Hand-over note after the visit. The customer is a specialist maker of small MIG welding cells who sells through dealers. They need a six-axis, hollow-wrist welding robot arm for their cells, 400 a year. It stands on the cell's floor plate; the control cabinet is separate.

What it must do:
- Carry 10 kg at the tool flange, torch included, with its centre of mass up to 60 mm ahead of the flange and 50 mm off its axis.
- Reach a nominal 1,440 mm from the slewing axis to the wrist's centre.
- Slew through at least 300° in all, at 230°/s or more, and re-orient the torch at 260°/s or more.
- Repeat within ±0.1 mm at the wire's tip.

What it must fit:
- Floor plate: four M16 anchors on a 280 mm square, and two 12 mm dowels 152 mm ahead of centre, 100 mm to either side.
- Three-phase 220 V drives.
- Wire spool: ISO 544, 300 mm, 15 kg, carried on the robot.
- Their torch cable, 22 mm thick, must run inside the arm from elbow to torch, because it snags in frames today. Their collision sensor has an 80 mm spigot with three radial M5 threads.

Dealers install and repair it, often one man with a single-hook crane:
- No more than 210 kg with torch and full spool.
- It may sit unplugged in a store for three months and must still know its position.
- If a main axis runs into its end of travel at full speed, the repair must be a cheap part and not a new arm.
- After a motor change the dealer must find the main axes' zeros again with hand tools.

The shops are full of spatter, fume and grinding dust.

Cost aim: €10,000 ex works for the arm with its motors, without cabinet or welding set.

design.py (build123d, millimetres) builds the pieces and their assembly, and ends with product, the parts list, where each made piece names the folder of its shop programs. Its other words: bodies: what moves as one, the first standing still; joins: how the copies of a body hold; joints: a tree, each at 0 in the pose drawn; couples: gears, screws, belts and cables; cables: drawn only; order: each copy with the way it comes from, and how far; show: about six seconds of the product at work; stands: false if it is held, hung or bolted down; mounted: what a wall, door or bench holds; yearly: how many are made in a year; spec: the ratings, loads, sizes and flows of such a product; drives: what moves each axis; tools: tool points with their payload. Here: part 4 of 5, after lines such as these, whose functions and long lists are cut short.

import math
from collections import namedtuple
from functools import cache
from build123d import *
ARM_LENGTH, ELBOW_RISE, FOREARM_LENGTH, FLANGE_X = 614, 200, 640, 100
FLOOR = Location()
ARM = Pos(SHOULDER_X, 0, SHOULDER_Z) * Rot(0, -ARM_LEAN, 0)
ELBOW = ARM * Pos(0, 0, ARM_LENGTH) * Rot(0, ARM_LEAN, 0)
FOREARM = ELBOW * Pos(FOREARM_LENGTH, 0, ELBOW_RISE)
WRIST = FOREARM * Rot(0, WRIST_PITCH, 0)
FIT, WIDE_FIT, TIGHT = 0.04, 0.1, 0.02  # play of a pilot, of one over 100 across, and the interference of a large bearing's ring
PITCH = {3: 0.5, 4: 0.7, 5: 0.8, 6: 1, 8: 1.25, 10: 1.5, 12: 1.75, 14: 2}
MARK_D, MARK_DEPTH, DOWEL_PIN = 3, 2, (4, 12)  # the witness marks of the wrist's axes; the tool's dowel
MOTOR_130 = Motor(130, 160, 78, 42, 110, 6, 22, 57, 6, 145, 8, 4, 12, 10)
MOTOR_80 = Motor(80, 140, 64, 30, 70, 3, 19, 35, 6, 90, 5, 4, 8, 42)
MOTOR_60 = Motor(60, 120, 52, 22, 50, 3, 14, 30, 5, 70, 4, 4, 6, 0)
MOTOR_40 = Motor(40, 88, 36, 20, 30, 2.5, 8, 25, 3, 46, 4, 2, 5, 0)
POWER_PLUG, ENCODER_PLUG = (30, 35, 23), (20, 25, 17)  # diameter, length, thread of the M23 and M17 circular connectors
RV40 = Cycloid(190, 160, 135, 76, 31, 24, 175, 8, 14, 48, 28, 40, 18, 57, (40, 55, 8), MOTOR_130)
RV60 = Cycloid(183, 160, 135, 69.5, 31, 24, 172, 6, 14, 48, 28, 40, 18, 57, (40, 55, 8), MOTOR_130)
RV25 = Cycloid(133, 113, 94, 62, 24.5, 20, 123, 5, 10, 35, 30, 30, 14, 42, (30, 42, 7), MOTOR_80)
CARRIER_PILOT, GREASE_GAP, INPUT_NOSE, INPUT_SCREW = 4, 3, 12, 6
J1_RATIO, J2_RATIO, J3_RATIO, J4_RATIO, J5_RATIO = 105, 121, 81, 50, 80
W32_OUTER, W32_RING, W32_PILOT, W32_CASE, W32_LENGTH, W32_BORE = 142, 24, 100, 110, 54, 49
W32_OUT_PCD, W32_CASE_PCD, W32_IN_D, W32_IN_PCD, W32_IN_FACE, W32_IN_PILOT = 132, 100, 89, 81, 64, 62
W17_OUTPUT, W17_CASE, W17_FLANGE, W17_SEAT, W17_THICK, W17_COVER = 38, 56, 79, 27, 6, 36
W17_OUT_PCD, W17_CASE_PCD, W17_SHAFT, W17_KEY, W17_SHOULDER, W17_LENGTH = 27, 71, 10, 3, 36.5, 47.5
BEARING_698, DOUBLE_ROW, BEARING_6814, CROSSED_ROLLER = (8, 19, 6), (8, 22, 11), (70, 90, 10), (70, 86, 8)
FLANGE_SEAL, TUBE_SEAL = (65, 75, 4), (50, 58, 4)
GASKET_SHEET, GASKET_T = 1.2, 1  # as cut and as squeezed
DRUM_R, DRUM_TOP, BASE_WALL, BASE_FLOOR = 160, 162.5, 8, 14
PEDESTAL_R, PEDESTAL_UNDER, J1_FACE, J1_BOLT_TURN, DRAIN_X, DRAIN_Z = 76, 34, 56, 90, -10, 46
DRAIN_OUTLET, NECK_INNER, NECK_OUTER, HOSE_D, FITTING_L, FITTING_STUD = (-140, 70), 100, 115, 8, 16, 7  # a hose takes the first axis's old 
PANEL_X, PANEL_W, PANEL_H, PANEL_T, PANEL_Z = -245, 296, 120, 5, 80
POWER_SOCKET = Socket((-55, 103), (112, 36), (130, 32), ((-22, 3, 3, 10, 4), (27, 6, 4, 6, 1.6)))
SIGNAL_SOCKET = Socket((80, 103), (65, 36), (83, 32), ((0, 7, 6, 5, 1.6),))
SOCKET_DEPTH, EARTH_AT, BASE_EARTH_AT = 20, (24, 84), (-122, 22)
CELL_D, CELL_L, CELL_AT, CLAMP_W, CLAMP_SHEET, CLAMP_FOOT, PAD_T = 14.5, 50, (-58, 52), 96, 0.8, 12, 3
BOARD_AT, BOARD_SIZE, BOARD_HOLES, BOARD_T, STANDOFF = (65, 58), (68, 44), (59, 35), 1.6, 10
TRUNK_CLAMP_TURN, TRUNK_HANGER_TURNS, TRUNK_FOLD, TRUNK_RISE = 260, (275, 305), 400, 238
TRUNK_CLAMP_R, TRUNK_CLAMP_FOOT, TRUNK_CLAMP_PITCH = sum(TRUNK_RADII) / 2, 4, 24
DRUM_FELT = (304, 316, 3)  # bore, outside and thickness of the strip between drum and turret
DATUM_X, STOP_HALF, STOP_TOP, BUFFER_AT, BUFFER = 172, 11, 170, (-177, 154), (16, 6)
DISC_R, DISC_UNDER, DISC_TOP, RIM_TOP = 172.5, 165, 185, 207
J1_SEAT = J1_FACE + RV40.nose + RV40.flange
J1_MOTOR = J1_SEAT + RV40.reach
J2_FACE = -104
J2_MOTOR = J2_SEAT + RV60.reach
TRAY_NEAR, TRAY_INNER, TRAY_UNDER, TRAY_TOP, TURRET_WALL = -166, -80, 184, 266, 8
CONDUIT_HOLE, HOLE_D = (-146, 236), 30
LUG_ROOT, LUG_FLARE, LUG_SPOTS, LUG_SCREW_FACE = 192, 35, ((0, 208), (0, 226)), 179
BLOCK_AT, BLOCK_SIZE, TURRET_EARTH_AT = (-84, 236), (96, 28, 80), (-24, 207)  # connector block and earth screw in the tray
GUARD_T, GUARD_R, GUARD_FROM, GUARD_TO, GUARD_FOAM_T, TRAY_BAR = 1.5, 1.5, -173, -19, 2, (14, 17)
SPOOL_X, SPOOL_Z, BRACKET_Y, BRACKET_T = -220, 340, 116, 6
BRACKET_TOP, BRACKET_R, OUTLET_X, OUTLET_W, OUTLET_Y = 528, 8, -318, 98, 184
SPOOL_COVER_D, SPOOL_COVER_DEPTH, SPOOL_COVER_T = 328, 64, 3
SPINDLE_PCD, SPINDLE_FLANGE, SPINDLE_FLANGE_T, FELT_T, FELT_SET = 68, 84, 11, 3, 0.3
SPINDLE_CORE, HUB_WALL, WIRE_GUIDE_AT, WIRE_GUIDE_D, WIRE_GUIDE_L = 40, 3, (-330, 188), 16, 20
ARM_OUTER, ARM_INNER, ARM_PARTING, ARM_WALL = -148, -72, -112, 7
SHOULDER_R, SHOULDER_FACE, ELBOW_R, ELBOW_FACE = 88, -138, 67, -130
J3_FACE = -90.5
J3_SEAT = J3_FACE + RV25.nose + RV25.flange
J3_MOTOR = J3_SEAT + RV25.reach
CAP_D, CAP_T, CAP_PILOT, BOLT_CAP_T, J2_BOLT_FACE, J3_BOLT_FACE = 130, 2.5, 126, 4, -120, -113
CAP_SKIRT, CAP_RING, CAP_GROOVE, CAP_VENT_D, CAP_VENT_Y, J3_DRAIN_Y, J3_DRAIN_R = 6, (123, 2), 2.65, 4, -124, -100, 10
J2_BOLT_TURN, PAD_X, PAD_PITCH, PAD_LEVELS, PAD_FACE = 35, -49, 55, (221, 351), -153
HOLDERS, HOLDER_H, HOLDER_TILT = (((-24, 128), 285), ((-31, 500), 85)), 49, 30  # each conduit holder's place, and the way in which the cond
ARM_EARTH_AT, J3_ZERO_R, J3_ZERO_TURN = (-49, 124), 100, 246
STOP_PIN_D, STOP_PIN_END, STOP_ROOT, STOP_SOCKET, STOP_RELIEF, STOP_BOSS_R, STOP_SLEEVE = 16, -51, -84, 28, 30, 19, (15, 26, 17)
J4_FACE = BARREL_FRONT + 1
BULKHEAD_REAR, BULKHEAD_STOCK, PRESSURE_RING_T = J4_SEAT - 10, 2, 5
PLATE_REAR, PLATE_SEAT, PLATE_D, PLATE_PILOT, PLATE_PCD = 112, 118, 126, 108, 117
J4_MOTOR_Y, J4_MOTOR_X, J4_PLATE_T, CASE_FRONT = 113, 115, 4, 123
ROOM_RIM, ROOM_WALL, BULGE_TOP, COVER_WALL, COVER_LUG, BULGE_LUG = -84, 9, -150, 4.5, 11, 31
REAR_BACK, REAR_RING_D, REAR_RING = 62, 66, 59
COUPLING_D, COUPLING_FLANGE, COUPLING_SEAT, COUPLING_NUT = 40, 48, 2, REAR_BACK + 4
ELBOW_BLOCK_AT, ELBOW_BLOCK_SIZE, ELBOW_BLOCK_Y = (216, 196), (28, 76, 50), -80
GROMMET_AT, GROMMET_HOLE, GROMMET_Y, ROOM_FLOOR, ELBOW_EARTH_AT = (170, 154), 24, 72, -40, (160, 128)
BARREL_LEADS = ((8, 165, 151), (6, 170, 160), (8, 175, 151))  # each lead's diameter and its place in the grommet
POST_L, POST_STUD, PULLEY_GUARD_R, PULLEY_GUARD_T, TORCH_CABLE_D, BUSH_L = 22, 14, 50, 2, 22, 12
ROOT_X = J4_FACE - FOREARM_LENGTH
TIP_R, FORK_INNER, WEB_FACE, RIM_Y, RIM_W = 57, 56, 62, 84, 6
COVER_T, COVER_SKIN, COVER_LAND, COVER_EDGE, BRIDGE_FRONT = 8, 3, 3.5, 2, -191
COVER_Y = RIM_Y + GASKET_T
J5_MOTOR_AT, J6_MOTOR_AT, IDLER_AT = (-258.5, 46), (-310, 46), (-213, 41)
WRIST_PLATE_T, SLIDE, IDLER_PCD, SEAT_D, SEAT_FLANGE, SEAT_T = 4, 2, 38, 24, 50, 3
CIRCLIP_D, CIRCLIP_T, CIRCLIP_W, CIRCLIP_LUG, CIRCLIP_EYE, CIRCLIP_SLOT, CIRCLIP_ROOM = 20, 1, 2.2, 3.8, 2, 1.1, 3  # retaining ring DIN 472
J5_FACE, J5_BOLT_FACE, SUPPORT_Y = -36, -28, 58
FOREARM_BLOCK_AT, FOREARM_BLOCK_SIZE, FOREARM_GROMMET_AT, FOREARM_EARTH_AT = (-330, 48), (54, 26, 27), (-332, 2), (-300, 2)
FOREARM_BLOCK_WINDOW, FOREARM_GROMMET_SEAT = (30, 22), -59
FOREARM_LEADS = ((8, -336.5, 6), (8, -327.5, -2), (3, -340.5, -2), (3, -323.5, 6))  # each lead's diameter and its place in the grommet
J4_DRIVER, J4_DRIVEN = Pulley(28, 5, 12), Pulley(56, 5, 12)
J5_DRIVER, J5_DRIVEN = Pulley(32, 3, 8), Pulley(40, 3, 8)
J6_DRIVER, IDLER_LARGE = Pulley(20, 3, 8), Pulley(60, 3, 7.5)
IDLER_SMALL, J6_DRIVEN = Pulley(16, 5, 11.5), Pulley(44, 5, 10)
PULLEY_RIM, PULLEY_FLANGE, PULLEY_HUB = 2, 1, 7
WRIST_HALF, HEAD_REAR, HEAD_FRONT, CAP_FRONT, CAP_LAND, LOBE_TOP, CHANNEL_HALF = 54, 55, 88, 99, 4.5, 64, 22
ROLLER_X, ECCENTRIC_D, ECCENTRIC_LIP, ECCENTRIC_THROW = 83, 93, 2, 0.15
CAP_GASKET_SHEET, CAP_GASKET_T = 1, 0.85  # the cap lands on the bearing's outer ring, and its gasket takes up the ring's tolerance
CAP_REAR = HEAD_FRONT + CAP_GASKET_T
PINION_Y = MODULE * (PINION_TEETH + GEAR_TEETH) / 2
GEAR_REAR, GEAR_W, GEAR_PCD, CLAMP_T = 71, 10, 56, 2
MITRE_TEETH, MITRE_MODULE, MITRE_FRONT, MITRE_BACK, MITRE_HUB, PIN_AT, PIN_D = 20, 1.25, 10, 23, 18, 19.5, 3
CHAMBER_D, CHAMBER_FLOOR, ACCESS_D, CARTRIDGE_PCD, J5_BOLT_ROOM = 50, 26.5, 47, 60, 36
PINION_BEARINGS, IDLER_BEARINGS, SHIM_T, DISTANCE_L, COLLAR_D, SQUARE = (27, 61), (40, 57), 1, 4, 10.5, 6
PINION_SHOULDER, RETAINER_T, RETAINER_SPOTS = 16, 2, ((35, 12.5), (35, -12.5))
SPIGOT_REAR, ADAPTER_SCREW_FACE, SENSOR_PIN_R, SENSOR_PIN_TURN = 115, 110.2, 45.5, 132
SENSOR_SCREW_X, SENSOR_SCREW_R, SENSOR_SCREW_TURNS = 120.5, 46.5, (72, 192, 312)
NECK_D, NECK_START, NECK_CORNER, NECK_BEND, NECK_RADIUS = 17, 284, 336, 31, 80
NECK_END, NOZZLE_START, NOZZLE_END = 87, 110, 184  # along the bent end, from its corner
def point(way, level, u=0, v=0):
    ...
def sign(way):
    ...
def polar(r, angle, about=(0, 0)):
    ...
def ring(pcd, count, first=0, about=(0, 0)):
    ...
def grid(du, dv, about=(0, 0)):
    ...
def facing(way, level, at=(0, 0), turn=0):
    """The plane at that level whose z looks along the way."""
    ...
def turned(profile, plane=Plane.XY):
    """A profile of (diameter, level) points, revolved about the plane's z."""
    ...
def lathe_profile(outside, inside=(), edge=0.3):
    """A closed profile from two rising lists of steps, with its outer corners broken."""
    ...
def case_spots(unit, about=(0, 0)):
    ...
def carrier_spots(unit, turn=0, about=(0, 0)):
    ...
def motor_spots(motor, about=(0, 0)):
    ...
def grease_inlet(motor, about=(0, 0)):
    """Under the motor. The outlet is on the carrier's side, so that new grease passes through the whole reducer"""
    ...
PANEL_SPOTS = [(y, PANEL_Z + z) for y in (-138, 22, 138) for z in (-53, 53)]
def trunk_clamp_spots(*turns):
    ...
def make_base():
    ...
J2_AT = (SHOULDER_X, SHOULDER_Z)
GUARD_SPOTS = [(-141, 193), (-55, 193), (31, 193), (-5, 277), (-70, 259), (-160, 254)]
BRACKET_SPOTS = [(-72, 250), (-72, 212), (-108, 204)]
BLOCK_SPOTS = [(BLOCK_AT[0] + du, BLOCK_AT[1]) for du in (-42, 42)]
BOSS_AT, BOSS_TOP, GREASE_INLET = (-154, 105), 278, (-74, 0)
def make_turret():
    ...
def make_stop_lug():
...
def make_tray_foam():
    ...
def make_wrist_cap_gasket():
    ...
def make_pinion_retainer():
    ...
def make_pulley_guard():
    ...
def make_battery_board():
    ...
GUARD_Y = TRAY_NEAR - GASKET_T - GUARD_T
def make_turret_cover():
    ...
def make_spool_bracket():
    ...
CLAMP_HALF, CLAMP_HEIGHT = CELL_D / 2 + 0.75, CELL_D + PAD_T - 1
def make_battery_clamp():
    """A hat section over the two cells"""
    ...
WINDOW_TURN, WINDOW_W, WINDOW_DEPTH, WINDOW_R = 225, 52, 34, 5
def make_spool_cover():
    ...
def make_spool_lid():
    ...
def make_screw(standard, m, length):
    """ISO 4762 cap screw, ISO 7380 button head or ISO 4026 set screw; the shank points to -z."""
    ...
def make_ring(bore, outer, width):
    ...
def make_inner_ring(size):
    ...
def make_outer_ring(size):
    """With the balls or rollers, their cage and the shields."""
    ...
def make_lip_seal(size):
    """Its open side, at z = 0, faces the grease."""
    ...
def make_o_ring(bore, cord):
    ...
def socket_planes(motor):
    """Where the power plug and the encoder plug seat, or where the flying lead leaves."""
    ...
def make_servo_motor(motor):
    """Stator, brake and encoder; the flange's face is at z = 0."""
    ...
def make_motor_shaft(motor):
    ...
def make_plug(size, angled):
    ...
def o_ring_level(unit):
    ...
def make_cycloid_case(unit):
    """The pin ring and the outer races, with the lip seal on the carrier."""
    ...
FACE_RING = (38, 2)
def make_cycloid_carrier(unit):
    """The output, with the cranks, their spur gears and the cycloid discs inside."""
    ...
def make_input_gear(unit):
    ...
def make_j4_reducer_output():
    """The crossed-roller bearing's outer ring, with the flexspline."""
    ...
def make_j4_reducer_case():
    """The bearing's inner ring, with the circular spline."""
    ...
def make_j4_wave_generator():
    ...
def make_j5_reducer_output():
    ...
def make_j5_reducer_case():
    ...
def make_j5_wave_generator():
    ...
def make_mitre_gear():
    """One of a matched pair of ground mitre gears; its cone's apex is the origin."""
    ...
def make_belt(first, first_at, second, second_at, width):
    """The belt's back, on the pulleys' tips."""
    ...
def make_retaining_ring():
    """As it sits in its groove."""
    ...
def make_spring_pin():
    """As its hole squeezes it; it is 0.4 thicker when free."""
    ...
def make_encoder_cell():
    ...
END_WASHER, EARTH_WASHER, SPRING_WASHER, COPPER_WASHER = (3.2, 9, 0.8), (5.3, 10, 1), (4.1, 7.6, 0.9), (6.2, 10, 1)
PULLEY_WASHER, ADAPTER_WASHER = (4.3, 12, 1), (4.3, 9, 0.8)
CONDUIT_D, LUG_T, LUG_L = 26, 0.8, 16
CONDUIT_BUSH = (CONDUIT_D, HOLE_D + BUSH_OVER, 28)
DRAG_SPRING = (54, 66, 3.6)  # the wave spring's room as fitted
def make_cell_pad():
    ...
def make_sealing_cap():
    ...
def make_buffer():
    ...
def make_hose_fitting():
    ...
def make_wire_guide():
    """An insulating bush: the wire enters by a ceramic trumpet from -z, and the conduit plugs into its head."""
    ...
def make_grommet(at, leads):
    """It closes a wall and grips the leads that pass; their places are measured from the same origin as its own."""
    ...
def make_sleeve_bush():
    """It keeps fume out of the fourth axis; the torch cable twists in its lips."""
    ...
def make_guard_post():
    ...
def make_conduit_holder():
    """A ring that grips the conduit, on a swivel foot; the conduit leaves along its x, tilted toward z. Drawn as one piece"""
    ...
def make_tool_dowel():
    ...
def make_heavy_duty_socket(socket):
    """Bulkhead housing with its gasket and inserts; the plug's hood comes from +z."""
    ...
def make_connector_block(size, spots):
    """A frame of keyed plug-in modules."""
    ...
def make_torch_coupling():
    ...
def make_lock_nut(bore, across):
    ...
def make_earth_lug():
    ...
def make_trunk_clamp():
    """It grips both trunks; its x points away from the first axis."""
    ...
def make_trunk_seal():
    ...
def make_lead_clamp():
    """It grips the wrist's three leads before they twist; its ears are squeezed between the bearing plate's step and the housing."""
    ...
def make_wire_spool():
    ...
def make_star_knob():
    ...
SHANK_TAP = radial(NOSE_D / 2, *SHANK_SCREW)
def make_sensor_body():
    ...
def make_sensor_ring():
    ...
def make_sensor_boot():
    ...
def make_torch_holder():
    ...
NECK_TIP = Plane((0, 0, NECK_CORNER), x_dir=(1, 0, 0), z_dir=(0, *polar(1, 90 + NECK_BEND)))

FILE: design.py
def make_torch_neck():
    with BuildPart() as neck:
        with BuildLine() as path:
            FilletPolyline((0, 0, NECK_START), (0, 0, NECK_CORNER), NECK_TIP.offset(NECK_END).origin, radius=NECK_RADIUS)
        with BuildSketch(Plane.XY.offset(NECK_START)):
            Circle(NECK_D / 2)
            Circle(4, mode=Mode.SUBTRACT)
        sweep(path=path.line)
    return neck.part


def make_gas_diffuser():
    with BuildPart() as diffuser:
        add(turned(lathe_profile([(19.5, NECK_END, NOZZLE_START), (14, NOZZLE_START, 140)], [(8, NECK_END, 130), (6, 130, 140)])))
        with Locations(radial(19.5 / 2, 180, NECK_END + 12)):
            Hole(1.5, 2)
    return diffuser.part


def make_contact_tip():
    return turned(lathe_profile([(6, 132, 140), (8, 140, NOZZLE_END - 3)], [(1.3, 132, NOZZLE_END - 3)]))


def make_gas_nozzle():
    return turned([(14, NOZZLE_START), (19.5, NOZZLE_START), (19.5, 147), (15.5, 153), (14.5, NOZZLE_END), (12, NOZZLE_END), (12.5, 152), (16, 145), (16, 125), (14, 125)])


# ================================================================ where everything sits
def place(frame, way, level, at=(0, 0), turn=0):
    return frame * facing(way, level, at, turn).location


def places(frame, way, level, spots):
    return [place(frame, way, level, at) for at in spots]


def up(distance):
    return Pos(0, 0, distance)


# The three large drives: the reducer's z points from its carrier to the motor, whose plugs lie along its x.
J1_UNIT, J2_UNIT, J3_UNIT = place(FLOOR, "+Z", J1_FACE, turn=90), place(FLOOR, "+Y", J2_FACE, J2_AT, 180), place(ELBOW, "+Y", J3_FACE, turn=180)
J1_CARRIER, J2_CARRIER, J3_CARRIER = place(FLOOR, "+Z", J1_FACE, turn=J1_BOLT_TURN), place(ARM, "+Y", J2_FACE, turn=J2_BOLT_TURN), place(ARM, "+Y", J3_FACE, J3_AT)
J1_SERVO, J2_SERVO, J3_SERVO = place(FLOOR, "-Z", J1_MOTOR, turn=90), place(FLOOR, "-Y", J2_MOTOR, J2_AT, 180), place(ELBOW, "-Y", J3_MOTOR, turn=180)


def plug_places(servo, motor, turn):
    return [servo * plane.location * Rot(0, 0, turn) for plane in socket_planes(motor)]


J1_PLUGS, J2_PLUGS, J3_PLUGS = plug_places(J1_SERVO, MOTOR_130, 45), plug_places(J2_SERVO, MOTOR_130, 0), plug_places(J3_SERVO, MOTOR_80, 180)


def seal_level(unit):
    return unit.length + GREASE_GAP + 2


J4_UNIT, J4_SERVO = place(ELBOW, "-X", J4_FACE, J4_AT), place(ELBOW, "-X", J4_MOTOR_X, J4_MOTOR_AT, 270)
J4_TEETH_X = PLATE_REAR - J4_TEETH_FROM
J4_DRIVER_AT = place(ELBOW, "-X", J4_TEETH_X, J4_MOTOR_AT, 270)
J5_UNIT, J5_SERVO, J6_SERVO = place(FOREARM, "-Y", J5_FACE), place(FOREARM, "-Y", -WEB_FACE, J5_MOTOR_AT), place(FOREARM, "+Y", WEB_FACE, J6_MOTOR_AT, 180)
J5_TEETH_Y, J6_TEETH_Y = J5_FACE - W17_SHOULDER, 68
J5_DRIVEN_AT = place(FOREARM, "-Y", J5_TEETH_Y)
J5_DRIVER_AT = place(FOREARM, "+Y", J5_TEETH_Y - J5_DRIVEN.width - PULLEY_FLANGE, J5_MOTOR_AT)
J6_DRIVER_AT = place(FOREARM, "+Y", J6_TEETH_Y, J6_MOTOR_AT, 180)
IDLER_AXIS = place(FOREARM, "+Y", 0, IDLER_AT, 180)
BEVEL_AXIS, PINION_AXIS, TOOL_AXIS = place(WRIST, "+Y", 0), place(WRIST, "+X", 0, (PINION_Y, 0)), place(WRIST, "+X", 0)
SPOOL_AT = (SPOOL_X, SPOOL_Z)
SPOOL_AXIS = place(FLOOR, "+Y", SPOOL_FLOOR + SPOOL_COVER_T, SPOOL_AT)
FELT_LEVELS = (SPINDLE_FLANGE_T, SPINDLE_L - DRAG_SPRING[2] - FELT_T + FELT_SET)
PANEL_OUT = PANEL_X - PANEL_T
HATCH_X = PANEL_OUT - GASKET_T
HOSE_FITTINGS = [place(FLOOR, "-X", -PEDESTAL_R - 1, (0, DRAIN_Z)), place(FLOOR, "-Y", NECK_INNER - 1, DRAIN_OUTLET)]
WIRE_GUIDE = place(FLOOR, "+Z", BRACKET_TOP, WIRE_GUIDE_AT)
PRESSURE_RING_AT, J4_RETAINER_AT = place(ELBOW, "-X", BULKHEAD_REAR, J4_AT), place(ELBOW, "-X", PLATE_REAR, J4_AT)
BOARD_SPOTS = grid(*BOARD_HOLES, BOARD_AT)
TRUNK_CLAMP = place(FLOOR, "+Z", BASE_FLOOR, polar(TRUNK_CLAMP_R, TRUNK_CLAMP_TURN), TRUNK_CLAMP_TURN)
TRUNK_HANGERS = [place(FLOOR, "-Z", DISC_UNDER, polar(TRUNK_CLAMP_R, turn), turn) for turn in TRUNK_HANGER_TURNS]
HOLDER_FEET = [place(ARM, "-Y", ARM_INNER - ARM_WALL, at, turn) for at, turn in HOLDERS]
POST_FEET, GUARD_X = places(ELBOW, "-X", PLATE_REAR, PLATE_SPOTS), PLATE_REAR - POST_L - PULLEY_GUARD_T
ADAPTER_SEATS = places(TOOL_AXIS, "+Z", ADAPTER_SCREW_FACE, TOOL_SPOTS)
WRIST_PLATE_Y, GASKET_SET = WEB_FACE + WRIST_PLATE_T, up((GASKET_T - GASKET_SHEET) / 2)
EARTHS = [place(FLOOR, "+X", PANEL_X, EARTH_AT, 270), place(FLOOR, "-Y", TRAY_INNER, TURRET_EARTH_AT, 270), place(ELBOW, "-Y", ROOM_FLOOR, ELBOW_EARTH_AT, 180),
          place(FLOOR, "+Z", BASE_FLOOR, BASE_EARTH_AT), place(ARM, "-Y", ARM_INNER - ARM_WALL, ARM_EARTH_AT, 270), place(FOREARM, "-Y", -WEB_FACE - 2, FOREARM_EARTH_AT, 270)]
EARTH_STACK = 2 * EARTH_WASHER[2] + LUG_T  # lock washer, lug and plain washer
GREASE_PORTS = {"J1": places(FLOOR, "+Z", J1_MOTOR, [GREASE_INLET]), "J2": places(FLOOR, "+Y", J2_MOTOR, grease_inlet(MOTOR_130, J2_AT)),
                "J3": places(ELBOW, "+Y", J3_MOTOR, grease_inlet(MOTOR_80)), "J2 outlet": places(ARM, "-Y", J2_BOLT_FACE, [(0, 0)])}


def under_motor_flange(servo, motor):
    return places(servo, "-Z", -motor.flange, motor_spots(motor))


def over(washer, seats):
    return [at * up(washer[2]) for at in seats]


def set_screw_place(pulley_at, pulley, bore, length):
    return [pulley_at * radial(bore / 2 - 0.01 + length, 90, set_screw_level(pulley)).location]


# The screws, by their job: the body that carries them, standard, thread, length, and where their heads bear.
# Cap screws are of class 12.9. All screws in the drives are set with thread locker, carrier screws and set screws that plug a port with thread sealant.
Screws = namedtuple("Screws", "body standard m length places")
CAP, BUTTON, GRUB = "ISO4762", "ISO7380", "ISO4026"
SCREWS = {
    "Panel screw": Screws("base", CAP, 5, 16, places(FLOOR, "-X", PANEL_OUT, PANEL_SPOTS)),
    "Socket screw": Screws("base", CAP, 4, 10, places(FLOOR, "-X", PANEL_OUT - 4, SOCKET_SPOTS)),
    "Earth screw": Screws("base", CAP, 5, 10, [EARTHS[0] * up(EARTH_STACK)]),
    "Base earth screw": Screws("base", CAP, 5, 10, [EARTHS[3] * up(EARTH_STACK)]),
    "Trunk clamp screw": Screws("base", BUTTON, 5, 12, places(FLOOR, "+Z", BASE_FLOOR + TRUNK_CLAMP_FOOT, trunk_clamp_spots(TRUNK_CLAMP_TURN))),
    "Trunk hanger screw": Screws("turret", BUTTON, 5, 12, places(FLOOR, "-Z", DISC_UNDER - TRUNK_CLAMP_FOOT, trunk_clamp_spots(*TRUNK_HANGER_TURNS))),
    "Hatch screw": Screws("base", CAP, 4, 10, places(FLOOR, "-X", HATCH_X - PANEL_T, HATCH_SPOTS)),
    "Battery clamp screw": Screws("base", BUTTON, 4, 6, places(FLOOR, "+X", HATCH_X + CLAMP_SHEET, CELL_SCREWS)),
    "Board screw": Screws("base", BUTTON, 3, 8, places(FLOOR, "+X", PANEL_OUT + STANDOFF + BOARD_T, BOARD_SPOTS)),
    "J1 carrier screw": Screws("base", CAP, 14, 40, places(FLOOR, "-Z", PEDESTAL_UNDER, carrier_spots(RV40, J1_BOLT_TURN))),
    "J1 drain plug": Screws("base", GRUB, 8, 8, places(FLOOR, "+Y", NECK_OUTER, [DRAIN_OUTLET])),
    "Stop lug screw": Screws("turret", CAP, 6, 16, places(FLOOR, "+X", LUG_SCREW_FACE, LUG_SPOTS)),
    "J1 case screw": Screws("turret", CAP, 8, 100, places(FLOOR, "-Z", J1_FACE + RV40.nose, case_spots(RV40))),
    "J1 motor screw": Screws("turret", CAP, 8, 25, under_motor_flange(J1_SERVO, MOTOR_130)),
    "J1 grease plug": Screws("turret", BUTTON, 6, 8, over(COPPER_WASHER, GREASE_PORTS["J1"])),
    "J1 gear screw": Screws("J1 rotor", CAP, INPUT_SCREW, 55, places(J1_UNIT, "-Z", INPUT_NOSE, [(0, 0)])),
    "J2 case screw": Screws("turret", CAP, RV60.screw, 35, places(FLOOR, "-Y", J2_FACE + RV60.nose, case_spots(RV60, J2_AT))),
    "J2 motor screw": Screws("turret", CAP, 8, 25, under_motor_flange(J2_SERVO, MOTOR_130)),
    "J2 grease plug": Screws("turret", BUTTON, 6, 8, over(COPPER_WASHER, GREASE_PORTS["J2"])),
    "J2 gear screw": Screws("J2 rotor", CAP, INPUT_SCREW, 55, places(J2_UNIT, "-Z", INPUT_NOSE, [(0, 0)])),
    "Turret block screw": Screws("turret", CAP, 4, 12, places(FLOOR, "-Y", TRAY_INNER - 5, BLOCK_SPOTS)),
    "Turret earth screw": Screws("turret", CAP, 5, 10, [EARTHS[1] * up(EARTH_STACK)]),
    "Turret cover screw": Screws("turret", BUTTON, 5, 12, places(FLOOR, "-Y", GUARD_Y, GUARD_SPOTS)),
    "Bracket screw": Screws("turret", CAP, 8, 20, places(FLOOR, "+Y", SPOOL_FLOOR, BRACKET_SPOTS)),
    "Spindle screw": Screws("turret", BUTTON, 6, 16, places(FLOOR, "-Y", BRACKET_Y, ring(SPINDLE_PCD, 4, 0, SPOOL_AT))),
    "J2 carrier screw": Screws("lower arm", CAP, 14, 35, places(ARM, "-Y", J2_BOLT_FACE, carrier_spots(RV60, J2_BOLT_TURN))),
    "J3 carrier screw": Screws("lower arm", CAP, 10, 40, places(ARM, "-Y", J3_BOLT_FACE, carrier_spots(RV25, 0, J3_AT))),
    "J2 drain plug": Screws("lower arm", BUTTON, 6, 8, over(COPPER_WASHER, GREASE_PORTS["J2 outlet"])),
    "J3 drain plug": Screws("lower arm", GRUB, 8, 8, places(ARM, "+Z", ARM_LENGTH + ELBOW_R - 0.5, [(0, J3_DRAIN_Y)])),
    "Arm earth screw": Screws("lower arm", CAP, 5, 10, [EARTHS[4] * up(EARTH_STACK)]),
    "J3 case screw": Screws("elbow", CAP, RV25.screw, 30, places(ELBOW, "-Y", J3_FACE + RV25.nose, case_spots(RV25))),
    "J3 motor screw": Screws("elbow", CAP, 5, 16, under_motor_flange(J3_SERVO, MOTOR_80)),
    "J3 grease plug": Screws("elbow", BUTTON, 6, 8, over(COPPER_WASHER, GREASE_PORTS["J3"])),
    "J3 gear screw": Screws("J3 rotor", CAP, INPUT_SCREW, 50, places(J3_UNIT, "-Z", INPUT_NOSE, [(0, 0)])),
    "J3 stop screw": Screws("elbow", CAP, 10, 20, places(ELBOW, "-Y", J3_SEAT - STOP_COLLAR_FLOOR, STOP_SPOTS)),
    "J4 case screw": Screws("elbow", CAP, 4, 25, places(PRESSURE_RING_AT, "+Z", PRESSURE_RING_T, J4_CASE_SPOTS)),
    "J4 retainer screw": Screws("elbow", BUTTON, 3, 8, places(J4_RETAINER_AT, "+Z", RETAINER_T, J4_RETAINER_SPOTS)),
    "Guard screw": Screws("elbow", BUTTON, 4, 10, places(ELBOW, "-X", GUARD_X, PLATE_SPOTS)),
    "J4 motor screw": Screws("elbow", CAP, 4, 10, under_motor_flange(J4_SERVO, MOTOR_60)),
    "J4 plate screw": Screws("elbow", CAP, 4, 12, places(ELBOW, "-X", J4_MOTOR_X - J4_PLATE_T, J4_PLATE_SPOTS)),
    "Elbow block screw": Screws("elbow", CAP, 4, 12, places(ELBOW, "-Y", ELBOW_BLOCK_Y - 5, ELBOW_BLOCK_SPOTS)),
    "Elbow earth screw": Screws("elbow", CAP, 5, 10, [EARTHS[2] * up(EARTH_STACK)]),
    "Side cover screw": Screws("elbow", CAP, 4, 40, places(ELBOW, "-Y", BULGE_RIM - BULGE_LUG, BULGE_SPOTS)),
    "Rear cover screw": Screws("elbow", CAP, 4, 20, places(ELBOW, "-X", REAR_RIM - COVER_LUG, REAR_SPOTS)),
    "J4 shaft screw": Screws("J4 input", CAP, 4, 12, places(ELBOW, "-X", J4_INPUT - 6, ring(W32_IN_PCD, 6, 0, J4_AT))),
    "J4 pulley screw": Screws("J4 input", CAP, 3, 20, places(ELBOW, "-X", PLATE_REAR - J4_PULLEY_L, ring(J4_PULLEY_PCD, 6, 0, J4_AT))),
    "J4 set screw": Screws("J4 rotor", GRUB, 4, 6, set_screw_place(J4_DRIVER_AT, J4_DRIVER, MOTOR_60.shaft, 6)),
    "J4 output screw": Screws("forearm", CAP, 5, 35, places(FOREARM, "-X", ROOT_X - W32_RING, ring(W32_OUT_PCD, 12, 15))),
    "J5 case screw": Screws("forearm", CAP, 4, 12, places(FOREARM, "-Y", J5_SEAT - W17_THICK, ring(W17_CASE_PCD, 8, 22.5))),
    "J5 motor screw": Screws("forearm", CAP, 4, 10, over(SPRING_WASHER, under_motor_flange(J5_SERVO, MOTOR_40))),
    "J6 motor screw": Screws("forearm", CAP, 4, 10, over(SPRING_WASHER, under_motor_flange(J6_SERVO, MOTOR_40))),
    "J5 plate screw": Screws("forearm", BUTTON, 4, 10, places(FOREARM, "-Y", -WRIST_PLATE_Y, plate_spots(J5_MOTOR_AT))),
    "J6 plate screw": Screws("forearm", BUTTON, 4, 10, places(FOREARM, "+Y", WRIST_PLATE_Y, plate_spots(J6_MOTOR_AT))),
    "Idler seat screw": Screws("forearm", BUTTON, 4, 10, places(FOREARM, "+Y", WEB_FACE + SEAT_T, ring(IDLER_PCD, 3, 90, IDLER_AT))),
    "Forearm block screw": Screws("forearm", CAP, 4, 12, places(FOREARM, "-Y", -WEB_FACE - 5, FOREARM_BLOCK_SPOTS)),
    "Forearm earth screw": Screws("forearm", CAP, 5, 10, [EARTHS[5] * up(EARTH_STACK)]),
    "Near cover screw": Screws("forearm", CAP, 4, 12, places(FOREARM, "-Y", -COVER_Y - COVER_LAND, COVER_SPOTS)),
    "Far cover screw": Screws("forearm", CAP, 4, 12, places(FOREARM, "+Y", COVER_Y + COVER_LAND, COVER_SPOTS)),
    "J5 end screw": Screws("J5 input", BUTTON, 4, 10, [J5_DRIVEN_AT * up(J5_PULLEY_WEB + PULLEY_WASHER[2])]),
    "J5 set screw": Screws("J5 rotor", GRUB, 3, 4, set_screw_place(J5_DRIVER_AT, J5_DRIVER, MOTOR_40.shaft, 4)),
    "J6 set screw": Screws("J6 rotor", GRUB, 3, 4, set_screw_place(J6_DRIVER_AT, J6_DRIVER, MOTOR_40.shaft, 4)),
    "Idler end screw": Screws("J6 idler", BUTTON, 3, 8, places(IDLER_AXIS, "-Z", IDLER_BEARINGS[0] - END_WASHER[2], [(0, 0)])),
    "Bevel end screw": Screws("J6 bevel", BUTTON, 3, 8, places(BEVEL_AXIS, "+Z", BEVEL_SHAFT_END + END_WASHER[2], [(0, 0)])),
    "J5 output screw": Screws("wrist", CAP, 5, 16, places(WRIST, "+Y", J5_BOLT_FACE, ring(W17_OUT_PCD, 6, 30))),
    "Cartridge screw": Screws("wrist", CAP, 4, 25, places(WRIST, "+Y", CARTRIDGE_TOP, ring(CARTRIDGE_PCD, 6, 30))),
    "Retainer screw": Screws("wrist", BUTTON, 3, 8, places(WRIST, "+X", RETAINER_X + RETAINER_T, RETAINER_SPOTS)),
    "Wrist grease plug": Screws("wrist", GRUB, 6, 6, [place(WRIST, way, sign(way) * (face - 0.5), at) for way in ("-Z", "+Z") for at, face, _ in WRIST_PORTS]),
    "Wrist cap screw": Screws("wrist", CAP, 5, 16, places(WRIST, "+X", CAP_REAR + CAP_LAND, CAP_SPOTS)),
    "Flange gear screw": Screws("flange", CAP, 3, 20, places(TOOL_AXIS, "+Z", GEAR_SCREW_FACE, GEAR_SPOTS)),
    "Adapter screw": Screws("flange", CAP, 4, 20, over(ADAPTER_WASHER, ADAPTER_SEATS)),
    "Sensor screw": Screws("flange", CAP, 5, 16, [TOOL_AXIS * radial(SENSOR_SCREW_R, turn, SENSOR_SCREW_X).location for turn in SENSOR_SCREW_TURNS]),
    "Torch set screw": Screws("flange", GRUB, 5, 16, [TOOL_AXIS * SHANK_TAP.offset(-FIT / 2).location]),
}


def screws(name):
    row = SCREWS[name]
    return [at * make_screw(row.standard, row.m, row.length) for at in row.places]


def copies(piece, *spots):
    return [at * piece for at in spots]


BEARING_698_PLACES = [axis * up(level) for axis, levels in ((PINION_AXIS, PINION_BEARINGS), (IDLER_AXIS, IDLER_BEARINGS)) for level in levels]
BEARING_6814_PLACES = [place(ELBOW, "+X", PLATE_REAR, J4_AT), BEVEL_AXIS * up(SUPPORT_Y)]
BELT_WIDE, BELT_NARROW = 9, 6

if __name__ == "__main__":
    assembly = Compound(children=[
        FLOOR * make_base(),  # Base-1
        *copies(make_buffer(), place(FLOOR, "-Y", -STOP_HALF, BUFFER_AT), place(FLOOR, "+Y", STOP_HALF, BUFFER_AT)),  # Stop buffer
        place(FLOOR, "+X", PANEL_OUT) * make_connector_plate(),  # Connector plate-1
        place(FLOOR, "+X", PANEL_X) * GASKET_SET * make_panel_gasket(),  # Panel gasket-1
        place(FLOOR, "-X", PANEL_OUT, POWER_SOCKET.at) * make_heavy_duty_socket(POWER_SOCKET),  # Heavy-duty socket-1

        place(FLOOR, "-X", PANEL_OUT, SIGNAL_SOCKET.at) * make_heavy_duty_socket(SIGNAL_SOCKET),  # Signal socket-1
        *copies(make_ring(*EARTH_WASHER), *EARTHS),  # Earth lock washer
        *copies(make_earth_lug(), *over(EARTH_WASHER, EARTHS)),  # Earth lug
        *copies(make_ring(*EARTH_WASHER), *[at * up(EARTH_WASHER[2] + LUG_T) for at in EARTHS]),  # Earth washer
        TRUNK_CLAMP * make_trunk_clamp(),  # Trunk clamp-1
        *copies(make_trunk_clamp(), *TRUNK_HANGERS),  # Trunk hanger
        place(FLOOR, "+Z", DRUM_TOP) * make_ring(*DRUM_FELT),  # Drum felt-1
        *copies(make_hose_fitting(), *HOSE_FITTINGS),  # Hose fitting
        place(FLOOR, "+X", HATCH_X - PANEL_T) * make_battery_hatch(),  # Battery hatch-1
        place(FLOOR, "+X", HATCH_X) * GASKET_SET * make_hatch_gasket(),  # Hatch gasket-1
        *copies(make_encoder_cell(), *[place(FLOOR, "+Y", CELL_AT[0] + dy, (HATCH_X + CELL_D / 2, CELL_AT[1])) for dy in (-CELL_L - 1, 1)]),  # Encoder cell
        place(FLOOR, "+X", HATCH_X, CELL_AT) * make_battery_clamp(),  # Battery clamp-1
        place(FLOOR, "-X", HATCH_X + CLAMP_HEIGHT, CELL_AT) * make_cell_pad(),  # Cell pad-1
        *copies(make_ring(3, 4.2, STANDOFF), *places(FLOOR, "+X", PANEL_OUT, BOARD_SPOTS)),  # Standoff
        place(FLOOR, "+X", PANEL_OUT + STANDOFF, BOARD_AT) * make_battery_board(),  # Battery board-1

        FLOOR * make_turret(),  # Turret-1
        FLOOR * make_stop_lug(),  # Stop lug-1
        place(FLOOR, "+Z", J1_SEAT) * make_j1_motor_flange(),  # J1 motor flange-1
        J1_UNIT * make_cycloid_case(RV40),  # Large reducer case-1
        J1_CARRIER * make_cycloid_carrier(RV40),  # Large reducer carrier-1
        J1_UNIT * make_input_gear(RV40),  # Large input gear-1
        J2_UNIT * make_cycloid_case(RV60),  # J2 reducer case-1
        J2_CARRIER * make_cycloid_carrier(RV60),  # J2 reducer carrier-1
        J2_UNIT * make_input_gear(RV60),  # J2 input gear-1
        *copies(make_o_ring(RV40.pilot - 5, 3), J1_UNIT * up(o_ring_level(RV40)), J2_UNIT * up(o_ring_level(RV60))),  # Large case O-ring
        *copies(make_o_ring(*FACE_RING), *[unit * up(0.75) for unit in (J1_UNIT, J2_UNIT, J3_UNIT)]),  # Carrier O-ring
        *copies(make_lip_seal(RV40.seal), J1_UNIT * up(seal_level(RV40)), J2_UNIT * up(seal_level(RV60))),  # Large input seal
        *copies(make_servo_motor(MOTOR_130), J1_SERVO, J2_SERVO),  # Large motor
        *copies(make_motor_shaft(MOTOR_130), J1_SERVO, J2_SERVO),  # Large motor shaft
        *copies(make_ring(*COPPER_WASHER), *[at for ports in GREASE_PORTS.values() for at in ports]),  # Sealing washer
        *copies(make_plug(POWER_PLUG, True), J1_PLUGS[0], J2_PLUGS[0], J3_PLUGS[0]),  # Power plug
        *copies(make_plug(ENCODER_PLUG, False), J1_PLUGS[1], J2_PLUGS[1], J3_PLUGS[1]),  # Encoder plug
        place(FLOOR, "-Y", TRAY_INNER, BLOCK_AT) * make_connector_block(BLOCK_SIZE, [(u - BLOCK_AT[0], 0) for u, _ in BLOCK_SPOTS]),  # Turret connector block-1
        FLOOR * make_trunk_seal(),  # Trunk grommet-1
        FLOOR * make_turret_cover(),  # Turret cover-1
        place(FLOOR, "-Y", TRAY_NEAR) * GASKET_SET * make_tray_gasket(),  # Tray gasket-1
        place(FLOOR, "+Z", TRAY_TOP + GUARD_R - GUARD_FOAM_T) * make_tray_foam(),  # Tray foam-1

        FLOOR * make_spool_bracket(),  # Spool bracket-1
        WIRE_GUIDE * make_wire_guide(),  # Wire guide-1
        place(WIRE_GUIDE, "-Z", -BRACKET_T) * make_lock_nut(WIRE_GUIDE_D, 22),  # Guide nut-1
        SPOOL_AXIS * up(-SPOOL_COVER_T) * make_spool_cover(),  # Spool cover-1
        SPOOL_AXIS * make_spool_spindle(),  # Spool spindle-1
        SPOOL_AXIS * make_spool_hub(),  # Spool hub-1
        *copies(make_drag_felt(), *[SPOOL_AXIS * up(level) for level in FELT_LEVELS]),  # Drag felt
        SPOOL_AXIS * up(SPINDLE_L - DRAG_SPRING[2]) * make_ring(*DRAG_SPRING),  # Drag spring-1
        SPOOL_AXIS * up(SPINDLE_FLANGE_T + FELT_T - FELT_SET) * make_wire_spool(),  # Wire spool-1
        place(SPOOL_AXIS, "-Z", SPINDLE_L + SPOOL_COVER_T, turn=2 * WINDOW_TURN) * make_spool_lid(),  # Spool lid-1
        SPOOL_AXIS * up(SPINDLE_L + SPOOL_COVER_T) * make_star_knob(),  # Star knob-1

        ARM * make_lower_arm(),  # Lower arm-1
        place(ARM, "+Y", SHOULDER_FACE) * make_hub_cap(),  # Hub cap-1
        place(ARM, "+Y", SHOULDER_FACE + CAP_RING_Z) * make_o_ring(*CAP_RING),  # Cap O-ring-1
        *copies(make_bolt_cap(), *[place(ARM, "-Y", J3_BOLT_FACE - RV25.out_screw, J3_AT, turn) for turn in (0, 180)]),  # Bolt cap
        *copies(make_conduit_holder(), *HOLDER_FEET),  # Conduit holder
        *copies(make_stop_pin(), *places(ARM, "-Y", STOP_PIN_END, STOP_PINS)),  # Stop pin
        *copies(make_ring(*STOP_SLEEVE), *places(ARM, "-Y", STOP_PIN_END, STOP_PINS)),  # Stop sleeve

        ELBOW * make_elbow_housing(),  # Elbow housing-1
        *copies(make_stop_collar(), *places(ELBOW, "-Y", J3_SEAT, STOP_SPOTS)),  # Stop collar
        J3_UNIT * make_cycloid_case(RV25),  # J3 reducer case-1
        J3_CARRIER * make_cycloid_carrier(RV25),  # J3 reducer carrier-1
        J3_UNIT * make_input_gear(RV25),  # J3 input gear-1
        J3_UNIT * up(o_ring_level(RV25)) * make_o_ring(RV25.pilot - 5, 3),  # J3 case O-ring-1
        J3_UNIT * up(seal_level(RV25)) * make_lip_seal(RV25.seal),  # J3 input seal-1
        J3_SERVO * make_servo_motor(MOTOR_80),  # J3 motor-1
        J3_SERVO * make_motor_shaft(MOTOR_80),  # J3 motor shaft-1

        J4_UNIT * make_j4_reducer_case(),  # J4 reducer case-1
        J4_UNIT * make_j4_reducer_output(),  # J4 reducer output-1
        J4_UNIT * make_j4_wave_generator(),  # J4 wave generator-1
        PRESSURE_RING_AT * make_pressure_ring(),  # Pressure ring-1
        J4_UNIT * up(W32_IN_FACE) * make_j4_shaft(),  # J4 shaft-1
        BEARING_6814_PLACES[0] * make_j4_bearing_plate(),  # J4 bearing plate-1
        J4_RETAINER_AT * make_j4_retainer(),  # J4 retainer-1
        BEARING_6814_PLACES[0] * make_lead_clamp(),  # Lead clamp-1
        *copies(make_guard_post(), *POST_FEET),  # Guard post
        place(ELBOW, "+X", GUARD_X, J4_AT) * make_pulley_guard(),  # Pulley guard-1
        *copies(make_inner_ring(BEARING_6814), *BEARING_6814_PLACES),  # Large bearing inner ring
        *copies(make_outer_ring(BEARING_6814), *BEARING_6814_PLACES),  # Large bearing outer ring
        place(ELBOW, "-X", PLATE_REAR, J4_AT) * make_j4_pulley(),  # J4 pulley-1
        J4_SERVO * make_servo_motor(MOTOR_60),  # J4 motor-1
        J4_SERVO * make_motor_shaft(MOTOR_60),  # J4 motor shaft-1
        place(ELBOW, "-X", J4_MOTOR_X, J4_MOTOR_AT) * make_j4_motor_plate(),  # J4 motor plate-1
        J4_DRIVER_AT * make_j4_motor_pulley(),  # J4 motor pulley-1
        place(ELBOW, "+X", J4_TEETH_X - (J4_DRIVEN.width + BELT_WIDE) / 2) * make_belt(J4_DRIVEN, J4_AT, J4_DRIVER, J4_MOTOR_AT, BELT_WIDE),  # J4 belt-1
        place(ELBOW, "-Y", ELBOW_BLOCK_Y, ELBOW_BLOCK_AT) * make_connector_block(ELBOW_BLOCK_SIZE, [(0, v - ELBOW_BLOCK_AT[1]) for _, v in ELBOW_BLOCK_SPOTS]),  # Elbow connector block-1
        place(ELBOW, "+Y", GROMMET_Y, GROMMET_AT) * make_grommet((GROMMET_AT[0], -GROMMET_AT[1]), [(d, x, -z) for d, x, z in BARREL_LEADS]),  # Grommet-1
        place(ELBOW, "-Y", ROOM_RIM) * GASKET_SET * make_side_cover_gasket(),  # Side cover gasket-1
        ELBOW * make_elbow_side_cover(),  # Elbow side cover-1
        *copies(make_ring(*CONDUIT_BUSH), ELBOW * SPOUT.offset(1.5 - CONDUIT_BUSH[2]).location, place(FLOOR, "+X", 7, CONDUIT_HOLE)),  # Conduit grommet
        place(ELBOW, "+X", REAR_RIM) * GASKET_SET * make_rear_cover_gasket(),  # Rear cover gasket-1
        ELBOW * make_elbow_rear_cover(),  # Elbow rear cover-1
        place(ELBOW, "+X", REAR_RING, J4_AT) * make_torch_coupling(),  # Torch coupling-1
        place(ELBOW, "+X", COUPLING_NUT, J4_AT) * make_lock_nut(COUPLING_D, 46),  # Coupling nut-1

        FOREARM * make_forearm(),  # Forearm-1
        place(FOREARM, "-X", ROOT_X + 6) * make_j4_sleeve(),  # J4 sleeve-1
        place(FOREARM, "+X", ROOT_X + 6 - BUSH_L) * make_sleeve_bush(),  # Sleeve bush-1
        place(FOREARM, "-Y", FOREARM_GROMMET_SEAT, FOREARM_GROMMET_AT) * make_grommet(FOREARM_GROMMET_AT, FOREARM_LEADS),  # Forearm grommet-1
        place(FOREARM, "-Y", -WEB_FACE, FOREARM_BLOCK_AT) * make_connector_block(FOREARM_BLOCK_SIZE, [(u - FOREARM_BLOCK_AT[0], 0) for u, _ in FOREARM_BLOCK_SPOTS]),  # Forearm connector block-1
        J5_UNIT * make_j5_reducer_case(),  # J5 reducer case-1
        place(WRIST, "-Y", J5_FACE) * make_j5_reducer_output(),  # J5 reducer output-1
        J5_UNIT * make_j5_wave_generator(),  # J5 wave generator-1
        J5_DRIVEN_AT * make_j5_pulley(),  # J5 pulley-1
        J5_DRIVEN_AT * up(J5_PULLEY_WEB) * make_ring(*PULLEY_WASHER),  # Pulley washer-1
        *copies(make_servo_motor(MOTOR_40), J5_SERVO, J6_SERVO),  # Wrist motor
        *copies(make_motor_shaft(MOTOR_40), J5_SERVO, J6_SERVO),  # Wrist motor shaft
        *copies(make_wrist_motor_plate(), J5_SERVO, place(FOREARM, "-Y", WRIST_PLATE_Y, J6_MOTOR_AT)),  # Wrist motor plate
        *copies(make_ring(*SPRING_WASHER), *under_motor_flange(J5_SERVO, MOTOR_40), *under_motor_flange(J6_SERVO, MOTOR_40)),  # Spring washer
        J5_DRIVER_AT * make_j5_motor_pulley(),  # J5 motor pulley-1
        place(FOREARM, "-Y", J5_TEETH_Y - 1.5) * make_belt(J5_DRIVEN, (0, 0), J5_DRIVER, J5_MOTOR_AT, BELT_NARROW),  # J5 belt-1
        J6_DRIVER_AT * make_j6_motor_pulley(),  # J6 motor pulley-1
        IDLER_AXIS * up(WEB_FACE) * make_idler_seat(),  # Idler seat-1
        IDLER_AXIS * make_idler_pulley(),  # Idler pulley-1
        IDLER_AXIS * make_idler_shaft(),  # Idler shaft-1
        IDLER_AXIS * up(IDLER_BEARINGS[0] + BEARING_698[2]) * make_idler_sleeve(),  # Idler sleeve-1
        IDLER_AXIS * up(IDLER_BEARINGS[0] - CIRCLIP_T) * make_retaining_ring(),  # Retaining ring-1
        place(FOREARM, "-Y", IDLER_SMALL_Y - 1) * make_belt(IDLER_LARGE, IDLER_AT, J6_DRIVER, J6_MOTOR_AT, BELT_NARROW),  # J6 motor belt-1
        place(FOREARM, "-Y", J6_PULLEY_Y + 0.5 + BELT_WIDE) * make_belt(J6_DRIVEN, (0, 0), IDLER_SMALL, IDLER_AT, BELT_WIDE),  # J6 wrist belt-1
        *copies(make_forearm_gasket(), place(FOREARM, "-Y", -RIM_Y) * GASKET_SET, place(FOREARM, "-Y", COVER_Y) * GASKET_SET),  # Forearm gasket
        FOREARM * make_near_forearm_cover(),  # Near forearm cover-1
        FOREARM * make_far_forearm_cover(),  # Far forearm cover-1

        WRIST * make_wrist_housing(),  # Wrist housing-1
        BEVEL_AXIS * up(CHANNEL_HALF) * make_sealing_cap(),  # Sealing cap-1
        BEVEL_AXIS * make_bevel_cartridge(),  # Bevel cartridge-1
        BEVEL_AXIS * make_bevel_shaft(),  # Bevel shaft-1
        BEVEL_AXIS * up(BEVEL_BEARING) * make_inner_ring(DOUBLE_ROW),  # Bevel bearing inner ring-1
        BEVEL_AXIS * up(BEVEL_BEARING) * make_outer_ring(DOUBLE_ROW),  # Bevel bearing outer ring-1
        BEVEL_AXIS * up(J6_PULLEY_Y) * make_j6_pulley(),  # J6 pulley-1
        *copies(make_ring(*END_WASHER), BEVEL_AXIS * up(BEVEL_SHAFT_END), IDLER_AXIS * up(IDLER_BEARINGS[0] - END_WASHER[2])),  # End washer
        PINION_AXIS * make_pinion_shaft(),  # Pinion shaft-1
        PINION_AXIS * up(PINION_BEARINGS[0] + BEARING_698[2]) * make_bearing_spacer(),  # Bearing spacer-1
        place(WRIST, "+X", RETAINER_X) * make_pinion_retainer(),  # Pinion retainer-1
        *copies(make_inner_ring(BEARING_698), *BEARING_698_PLACES),  # Small bearing inner ring
        *copies(make_outer_ring(BEARING_698), *BEARING_698_PLACES),  # Small bearing outer ring
        *copies(make_mitre_gear(), PINION_AXIS, BEVEL_AXIS * up(PINION_Y)),  # Mitre gear
        *copies(make_spring_pin(), *[axis * radial(-MITRE_HUB / 2, 0, PIN_AT).location for axis in (PINION_AXIS, BEVEL_AXIS * up(PINION_Y))]),  # Cross pin
        *copies(make_shim(), *[BEVEL_AXIS * up(level) for level in (BEVEL_BEARING - SHIM_T, BEVEL_TOP, BEVEL_TOP + SHIM_T)]),  # Shim
        PINION_AXIS * up(MITRE_BACK) * make_distance_sleeve(),  # Distance sleeve-1
        place(TOOL_AXIS, "-Z", GEAR_REAR - 2) * make_lip_seal(TUBE_SEAL),  # Tube seal-1
        TOOL_AXIS * up(GEAR_REAR) * make_flange_gear(),  # Flange gear-1
        TOOL_AXIS * up(GEAR_REAR + GEAR_W) * make_clamp_ring(),  # Clamp ring-1
        TOOL_AXIS * up(ROLLER_X) * make_inner_ring(CROSSED_ROLLER),  # Crossed roller inner ring-1
        TOOL_AXIS * up(ROLLER_X) * make_outer_ring(CROSSED_ROLLER),  # Crossed roller outer ring-1
        place(WRIST, "+X", ECCENTRIC_X, ECCENTRIC_AT) * make_eccentric_ring(),  # Eccentric ring-1
        TOOL_AXIS * make_tool_flange(),  # Tool flange-1
        TOOL_AXIS * make_flange_liner(),  # Flange liner-1
        WRIST * make_wrist_cap(),  # Wrist cap-1
        TOOL_AXIS * up((HEAD_FRONT + CAP_REAR - CAP_GASKET_SHEET) / 2) * make_wrist_cap_gasket(),  # Wrist cap gasket-1
        TOOL_AXIS * up(CAP_FRONT - FLANGE_SEAL[2]) * make_lip_seal(FLANGE_SEAL),  # Flange seal-1

        TOOL_AXIS * make_torch_adapter(),  # Torch adapter-1
        place(TOOL_AXIS, "+Z", FLANGE_X - DOWEL_PIN[1] / 2, TOOL_DOWEL_AT) * make_tool_dowel(),  # Tool dowel-1
        *copies(make_ring(*ADAPTER_WASHER), *ADAPTER_SEATS),  # Adapter washer
        TOOL_AXIS * make_sensor_body(),  # Sensor body-1
        TOOL_AXIS * make_sensor_ring(),  # Sensor ring-1
        TOOL_AXIS * make_sensor_boot(),  # Sensor nose-1
        TOOL_AXIS * make_torch_holder(),  # Torch holder-1
        TOOL_AXIS * make_torch_neck(),  # Torch neck-1
        TOOL_AXIS * NECK_TIP.location * make_gas_diffuser(),  # Gas diffuser-1
        TOOL_AXIS * NECK_TIP.location * make_contact_tip(),  # Contact tip-1
        TOOL_AXIS * NECK_TIP.location * make_gas_nozzle(),  # Gas nozzle-1

        *screws("Panel screw"),  # Panel screw
        *screws("Socket screw"),  # Socket screw
        *screws("Earth screw"),  # Earth screw
        *screws("Base earth screw"),  # Base earth screw
        *screws("Trunk clamp screw"),  # Trunk clamp screw
        *screws("Trunk hanger screw"),  # Trunk hanger screw
        *screws("Hatch screw"),  # Hatch screw
        *screws("Battery clamp screw"),  # Battery clamp screw
        *screws("Board screw"),  # Board screw
        *screws("J1 carrier screw"),  # J1 carrier screw
        *screws("J1 drain plug"),  # J1 drain plug
        *screws("Stop lug screw"),  # Stop lug screw
        *screws("J1 case screw"),  # J1 case screw
        *screws("J1 motor screw"),  # J1 motor screw
        *screws("J1 grease plug"),  # J1 grease plug
        *screws("J1 gear screw"),  # J1 gear screw
        *screws("J2 case screw"),  # J2 case screw
        *screws("J2 motor screw"),  # J2 motor screw
        *screws("J2 grease plug"),  # J2 grease plug
        *screws("J2 gear screw"),  # J2 gear screw
        *screws("Turret block screw"),  # Turret block screw
        *screws("Turret earth screw"),  # Turret earth screw
        *screws("Turret cover screw"),  # Turret cover screw
        *screws("Bracket screw"),  # Bracket screw
        *screws("Spindle screw"),  # Spindle screw
        *screws("J2 carrier screw"),  # J2 carrier screw
        *screws("J3 carrier screw"),  # J3 carrier screw
        *screws("J2 drain plug"),  # J2 drain plug
        *screws("J3 drain plug"),  # J3 drain plug
        *screws("Arm earth screw"),  # Arm earth screw
        *screws("J3 case screw"),  # J3 case screw
        *screws("J3 motor screw"),  # J3 motor screw
        *screws("J3 grease plug"),  # J3 grease plug
        *screws("J3 gear screw"),  # J3 gear screw
        *screws("J3 stop screw"),  # J3 stop screw
        *screws("J4 case screw"),  # J4 case screw
        *screws("J4 retainer screw"),  # J4 retainer screw
        *screws("Guard screw"),  # Guard screw
        *screws("J4 motor screw"),  # J4 motor screw
        *screws("J4 plate screw"),  # J4 plate screw
        *screws("Elbow block screw"),  # Elbow block screw
        *screws("Elbow earth screw"),  # Elbow earth screw
        *screws("Side cover screw"),  # Side cover screw
        *screws("Rear cover screw"),  # Rear cover screw
        *screws("J4 shaft screw"),  # J4 shaft screw
        *screws("J4 pulley screw"),  # J4 pulley screw
        *screws("J4 set screw"),  # J4 set screw
        *screws("J4 output screw"),  # J4 output screw
        *screws("J5 case screw"),  # J5 case screw
        *screws("J5 motor screw"),  # J5 motor screw
        *screws("J6 motor screw"),  # J6 motor screw
        *screws("J5 plate screw"),  # J5 plate screw
        *screws("J6 plate screw"),  # J6 plate screw
        *screws("Idler seat screw"),  # Idler seat screw
        *screws("Forearm block screw"),  # Forearm block screw
        *screws("Forearm earth screw"),  # Forearm earth screw
        *screws("Near cover screw"),  # Near cover screw
        *screws("Far cover screw"),  # Far cover screw
        *screws("J5 end screw"),  # J5 end screw
        *screws("J5 set screw"),  # J5 set screw
        *screws("J6 set screw"),  # J6 set screw
        *screws("Idler end screw"),  # Idler end screw
        *screws("Bevel end screw"),  # Bevel end screw
        *screws("J5 output screw"),  # J5 output screw
        *screws("Cartridge screw"),  # Cartridge screw
        *screws("Retainer screw"),  # Retainer screw
        *screws("Wrist grease plug"),  # Wrist grease plug
        *screws("Wrist cap screw"),  # Wrist cap screw
        *screws("Flange gear screw"),  # Flange gear screw
        *screws("Adapter screw"),  # Adapter screw
        *screws("Sensor screw"),  # Sensor screw
        *screws("Torch set screw"),  # Torch set screw
    ])


# ================================================================ the product
def each(name, first=1, last=None):
    last = last or (len(SCREWS[name].places) if name in SCREWS else first)
    return [f"{name}-{k}" for k in range(first, last + 1)]


def spot(frame, x=0, y=0, z=0):
    return [round(c, 3) for c in (frame * Pos(x, y, z)).position]


def heading(frame, way="+Z"):
    return [round(c, 6) for c in (frame * Pos(point(way, sign(way)))).position - frame.position]


YELLOW, GREY = "#f0be0a paint", "#b8b6b0 paint"
IRON, CAST_AL, BAR_AL, STEEL, SHEET, GEAR_STEEL = "ductile iron", "aluminium A356", "aluminium 6061-T6", "steel C45", "steel DC01", "alloy steel 42CrMo4"
BRIGHT, BLACKENED, ZINC, NBR = "aluminium", "blackened steel", "zinc steel", "rubber NBR"

MADE = {
    "Base": (IRON, YELLOW), "Turret": (IRON, YELLOW), "Lower arm": (IRON, YELLOW), "Elbow housing": (CAST_AL, YELLOW), "Elbow side cover": (CAST_AL, YELLOW),
    "Elbow rear cover": (CAST_AL, YELLOW), "Forearm": (CAST_AL, YELLOW), "Wrist housing": (CAST_AL, YELLOW), "Near forearm cover": (BAR_AL, YELLOW),
    "Far forearm cover": (BAR_AL, YELLOW), "Wrist cap": (BAR_AL, YELLOW), "Hub cap": (BAR_AL, YELLOW), "Bolt cap": (NBR, "#f0be0a rubber"), "Turret cover": (SHEET, YELLOW),
    "Connector plate": ("mild steel S235", YELLOW), "Battery clamp": ("galvanised steel DX51D", ZINC), "Battery board": ("FR4", "green plastic"), "J1 motor flange": (BAR_AL, BRIGHT),
    "Spool bracket": ("structural steel S355", GREY), "Spool cover": ("ABS", "#c4c2bc plastic"), "Spool lid": ("ABS", "#c4c2bc plastic"), "Spool spindle": (BAR_AL, BRIGHT),
    "Drag felt": ("felt", "grey felt"), "J4 shaft": (BAR_AL, BRIGHT), "J4 bearing plate": (STEEL, BLACKENED), "J4 sleeve": ("acetal (POM)", "white plastic"),
    "J4 motor plate": ("mild steel S235", ZINC), "Wrist motor plate": ("mild steel S235", ZINC), "J4 pulley": (BAR_AL, BRIGHT), "J4 motor pulley": (BAR_AL, BRIGHT),
    "J5 pulley": (BAR_AL, BRIGHT), "J5 motor pulley": (BAR_AL, BRIGHT), "J6 pulley": (BAR_AL, BRIGHT), "J6 motor pulley": (BAR_AL, BRIGHT),
    "Idler pulley": ("aluminium 7075-T6", BRIGHT), "Idler seat": (STEEL, BLACKENED), "Bevel cartridge": ("aluminium 7075-T6", BRIGHT), "Bevel shaft": (GEAR_STEEL, "steel"),
    "Pinion shaft": (GEAR_STEEL, "steel"), "Flange gear": (GEAR_STEEL, "steel"), "Shim": (STEEL, "steel"), "Bearing spacer": (STEEL, "steel"), "Clamp ring": (SHEET, "steel"),
    "Tool flange": (STEEL, BLACKENED), "Torch adapter": ("phenolic laminate", "#2a2a2c plastic"), "Forearm gasket": (NBR, "black rubber"),
    "Side cover gasket": (NBR, "#f0be0a rubber"), "Rear cover gasket": (NBR, "#f0be0a rubber"), "Distance sleeve": (STEEL, "steel"), "Flange liner": ("acetal (POM)", "white plastic"),
    "Idler shaft": (GEAR_STEEL, "steel"), "Idler sleeve": (STEEL, "steel"), "Eccentric ring": (STEEL, "steel"), "Pinion retainer": (SHEET, "steel"), "Pulley guard": ("PP", "black plastic"),
    "Panel gasket": (NBR, "black rubber"), "Tray gasket": (NBR, "#f0be0a rubber"), "Tray foam": ("foam", "#f0be0a foam"), "Wrist cap gasket": (NBR, "#f0be0a rubber"),
    "Battery hatch": ("mild steel S235", YELLOW), "Hatch gasket": (NBR, "black rubber"), "Stop lug": (GEAR_STEEL, YELLOW), "Stop pin": (GEAR_STEEL, BLACKENED), "Stop collar": (STEEL, YELLOW),
    "J4 retainer": (SHEET, ZINC), "Pressure ring": (STEEL, BLACKENED), "Spool hub": ("acetal (POM)", "black plastic"),
}


def bought(name, material, finish, grams=None, threads=()):
    return {"bought": name, "material": material, "finish": finish, **({"grams": grams} if grams else {}), **({"threads": list(threads)} if threads else {})}


def thread(male, d, frame, start, end, at=(0, 0), pitch=None):
    return {"male": male, "d": d, "pitch": pitch or PITCH[d], "from": spot(frame, *at, start), "to": spot(frame, *at, end)}


def tapped(d, spots, start, end):
    return [thread(False, d, FLOOR, start, end, at) for at in spots]


def servo_pieces(prefix, motor, name, grams):
    sockets = [thread(True, size[2], plane.location, 0, 8, pitch=1) for plane, size in zip(socket_planes(motor), (POWER_PLUG, ENCODER_PLUG)) if motor.socket]
    name = f"AC servo motor {name}, 3000 rpm rated, 5000 rpm peak, 24 V spring brake, 23-bit absolute encoder"
    return {f"{prefix} motor": bought(name, "aluminium", "#18181a paint", round(0.75 * grams), sockets),
            f"{prefix} motor shaft": bought(name, "steel", "steel", round(0.25 * grams), tapped(INPUT_SCREW, [(0, 0)] * bool(motor.socket), motor.shaft_l, motor.shaft_l - 16))}


def cycloid_pieces(prefix, unit, name, case, carrier, gear):
    return {f"{prefix} reducer case": bought(name, "steel", YELLOW, case), f"{prefix} input gear": bought(name, "steel", "steel", gear),
            f"{prefix} reducer carrier": bought(name, "steel", "steel", carrier, tapped(unit.out_screw, carrier_spots(unit), 0, unit.out_screw + 10))}


def cycloid_seals(prefix, unit):
    return {f"{prefix} case O-ring": {"bought": f"ORING {unit.pilot - 5}x3"}, f"{prefix} input seal": lip_seal(unit.seal)}


def lip_seal(size):
    return bought("radial shaft seal {}x{}x{} NBR".format(*size), NBR, "black rubber")


def belt(name):
    return bought(f"timing belt HTD {name}", "rubber CR", "black rubber")


W32 = f"hollow strain wave reducer, size 32, ratio {J4_RATIO}, large bore {W32_BORE} mm, with crossed roller bearing"
W17 = f"strain wave reducer, size 17, ratio {J5_RATIO}, with input shaft and crossed roller bearing"
SENSOR, TORCH = "torch collision sensor with spring piston and opening contact", "MIG robot torch 350 A, gas cooled"
BALL_6814, ROLLER = "deep groove ball bearing 6814-2RS 70x90x10", "crossed roller bearing RA7008 70x86x8"
ANGULAR = "double row angular contact ball bearing 30/8-2RS 8x22x11"
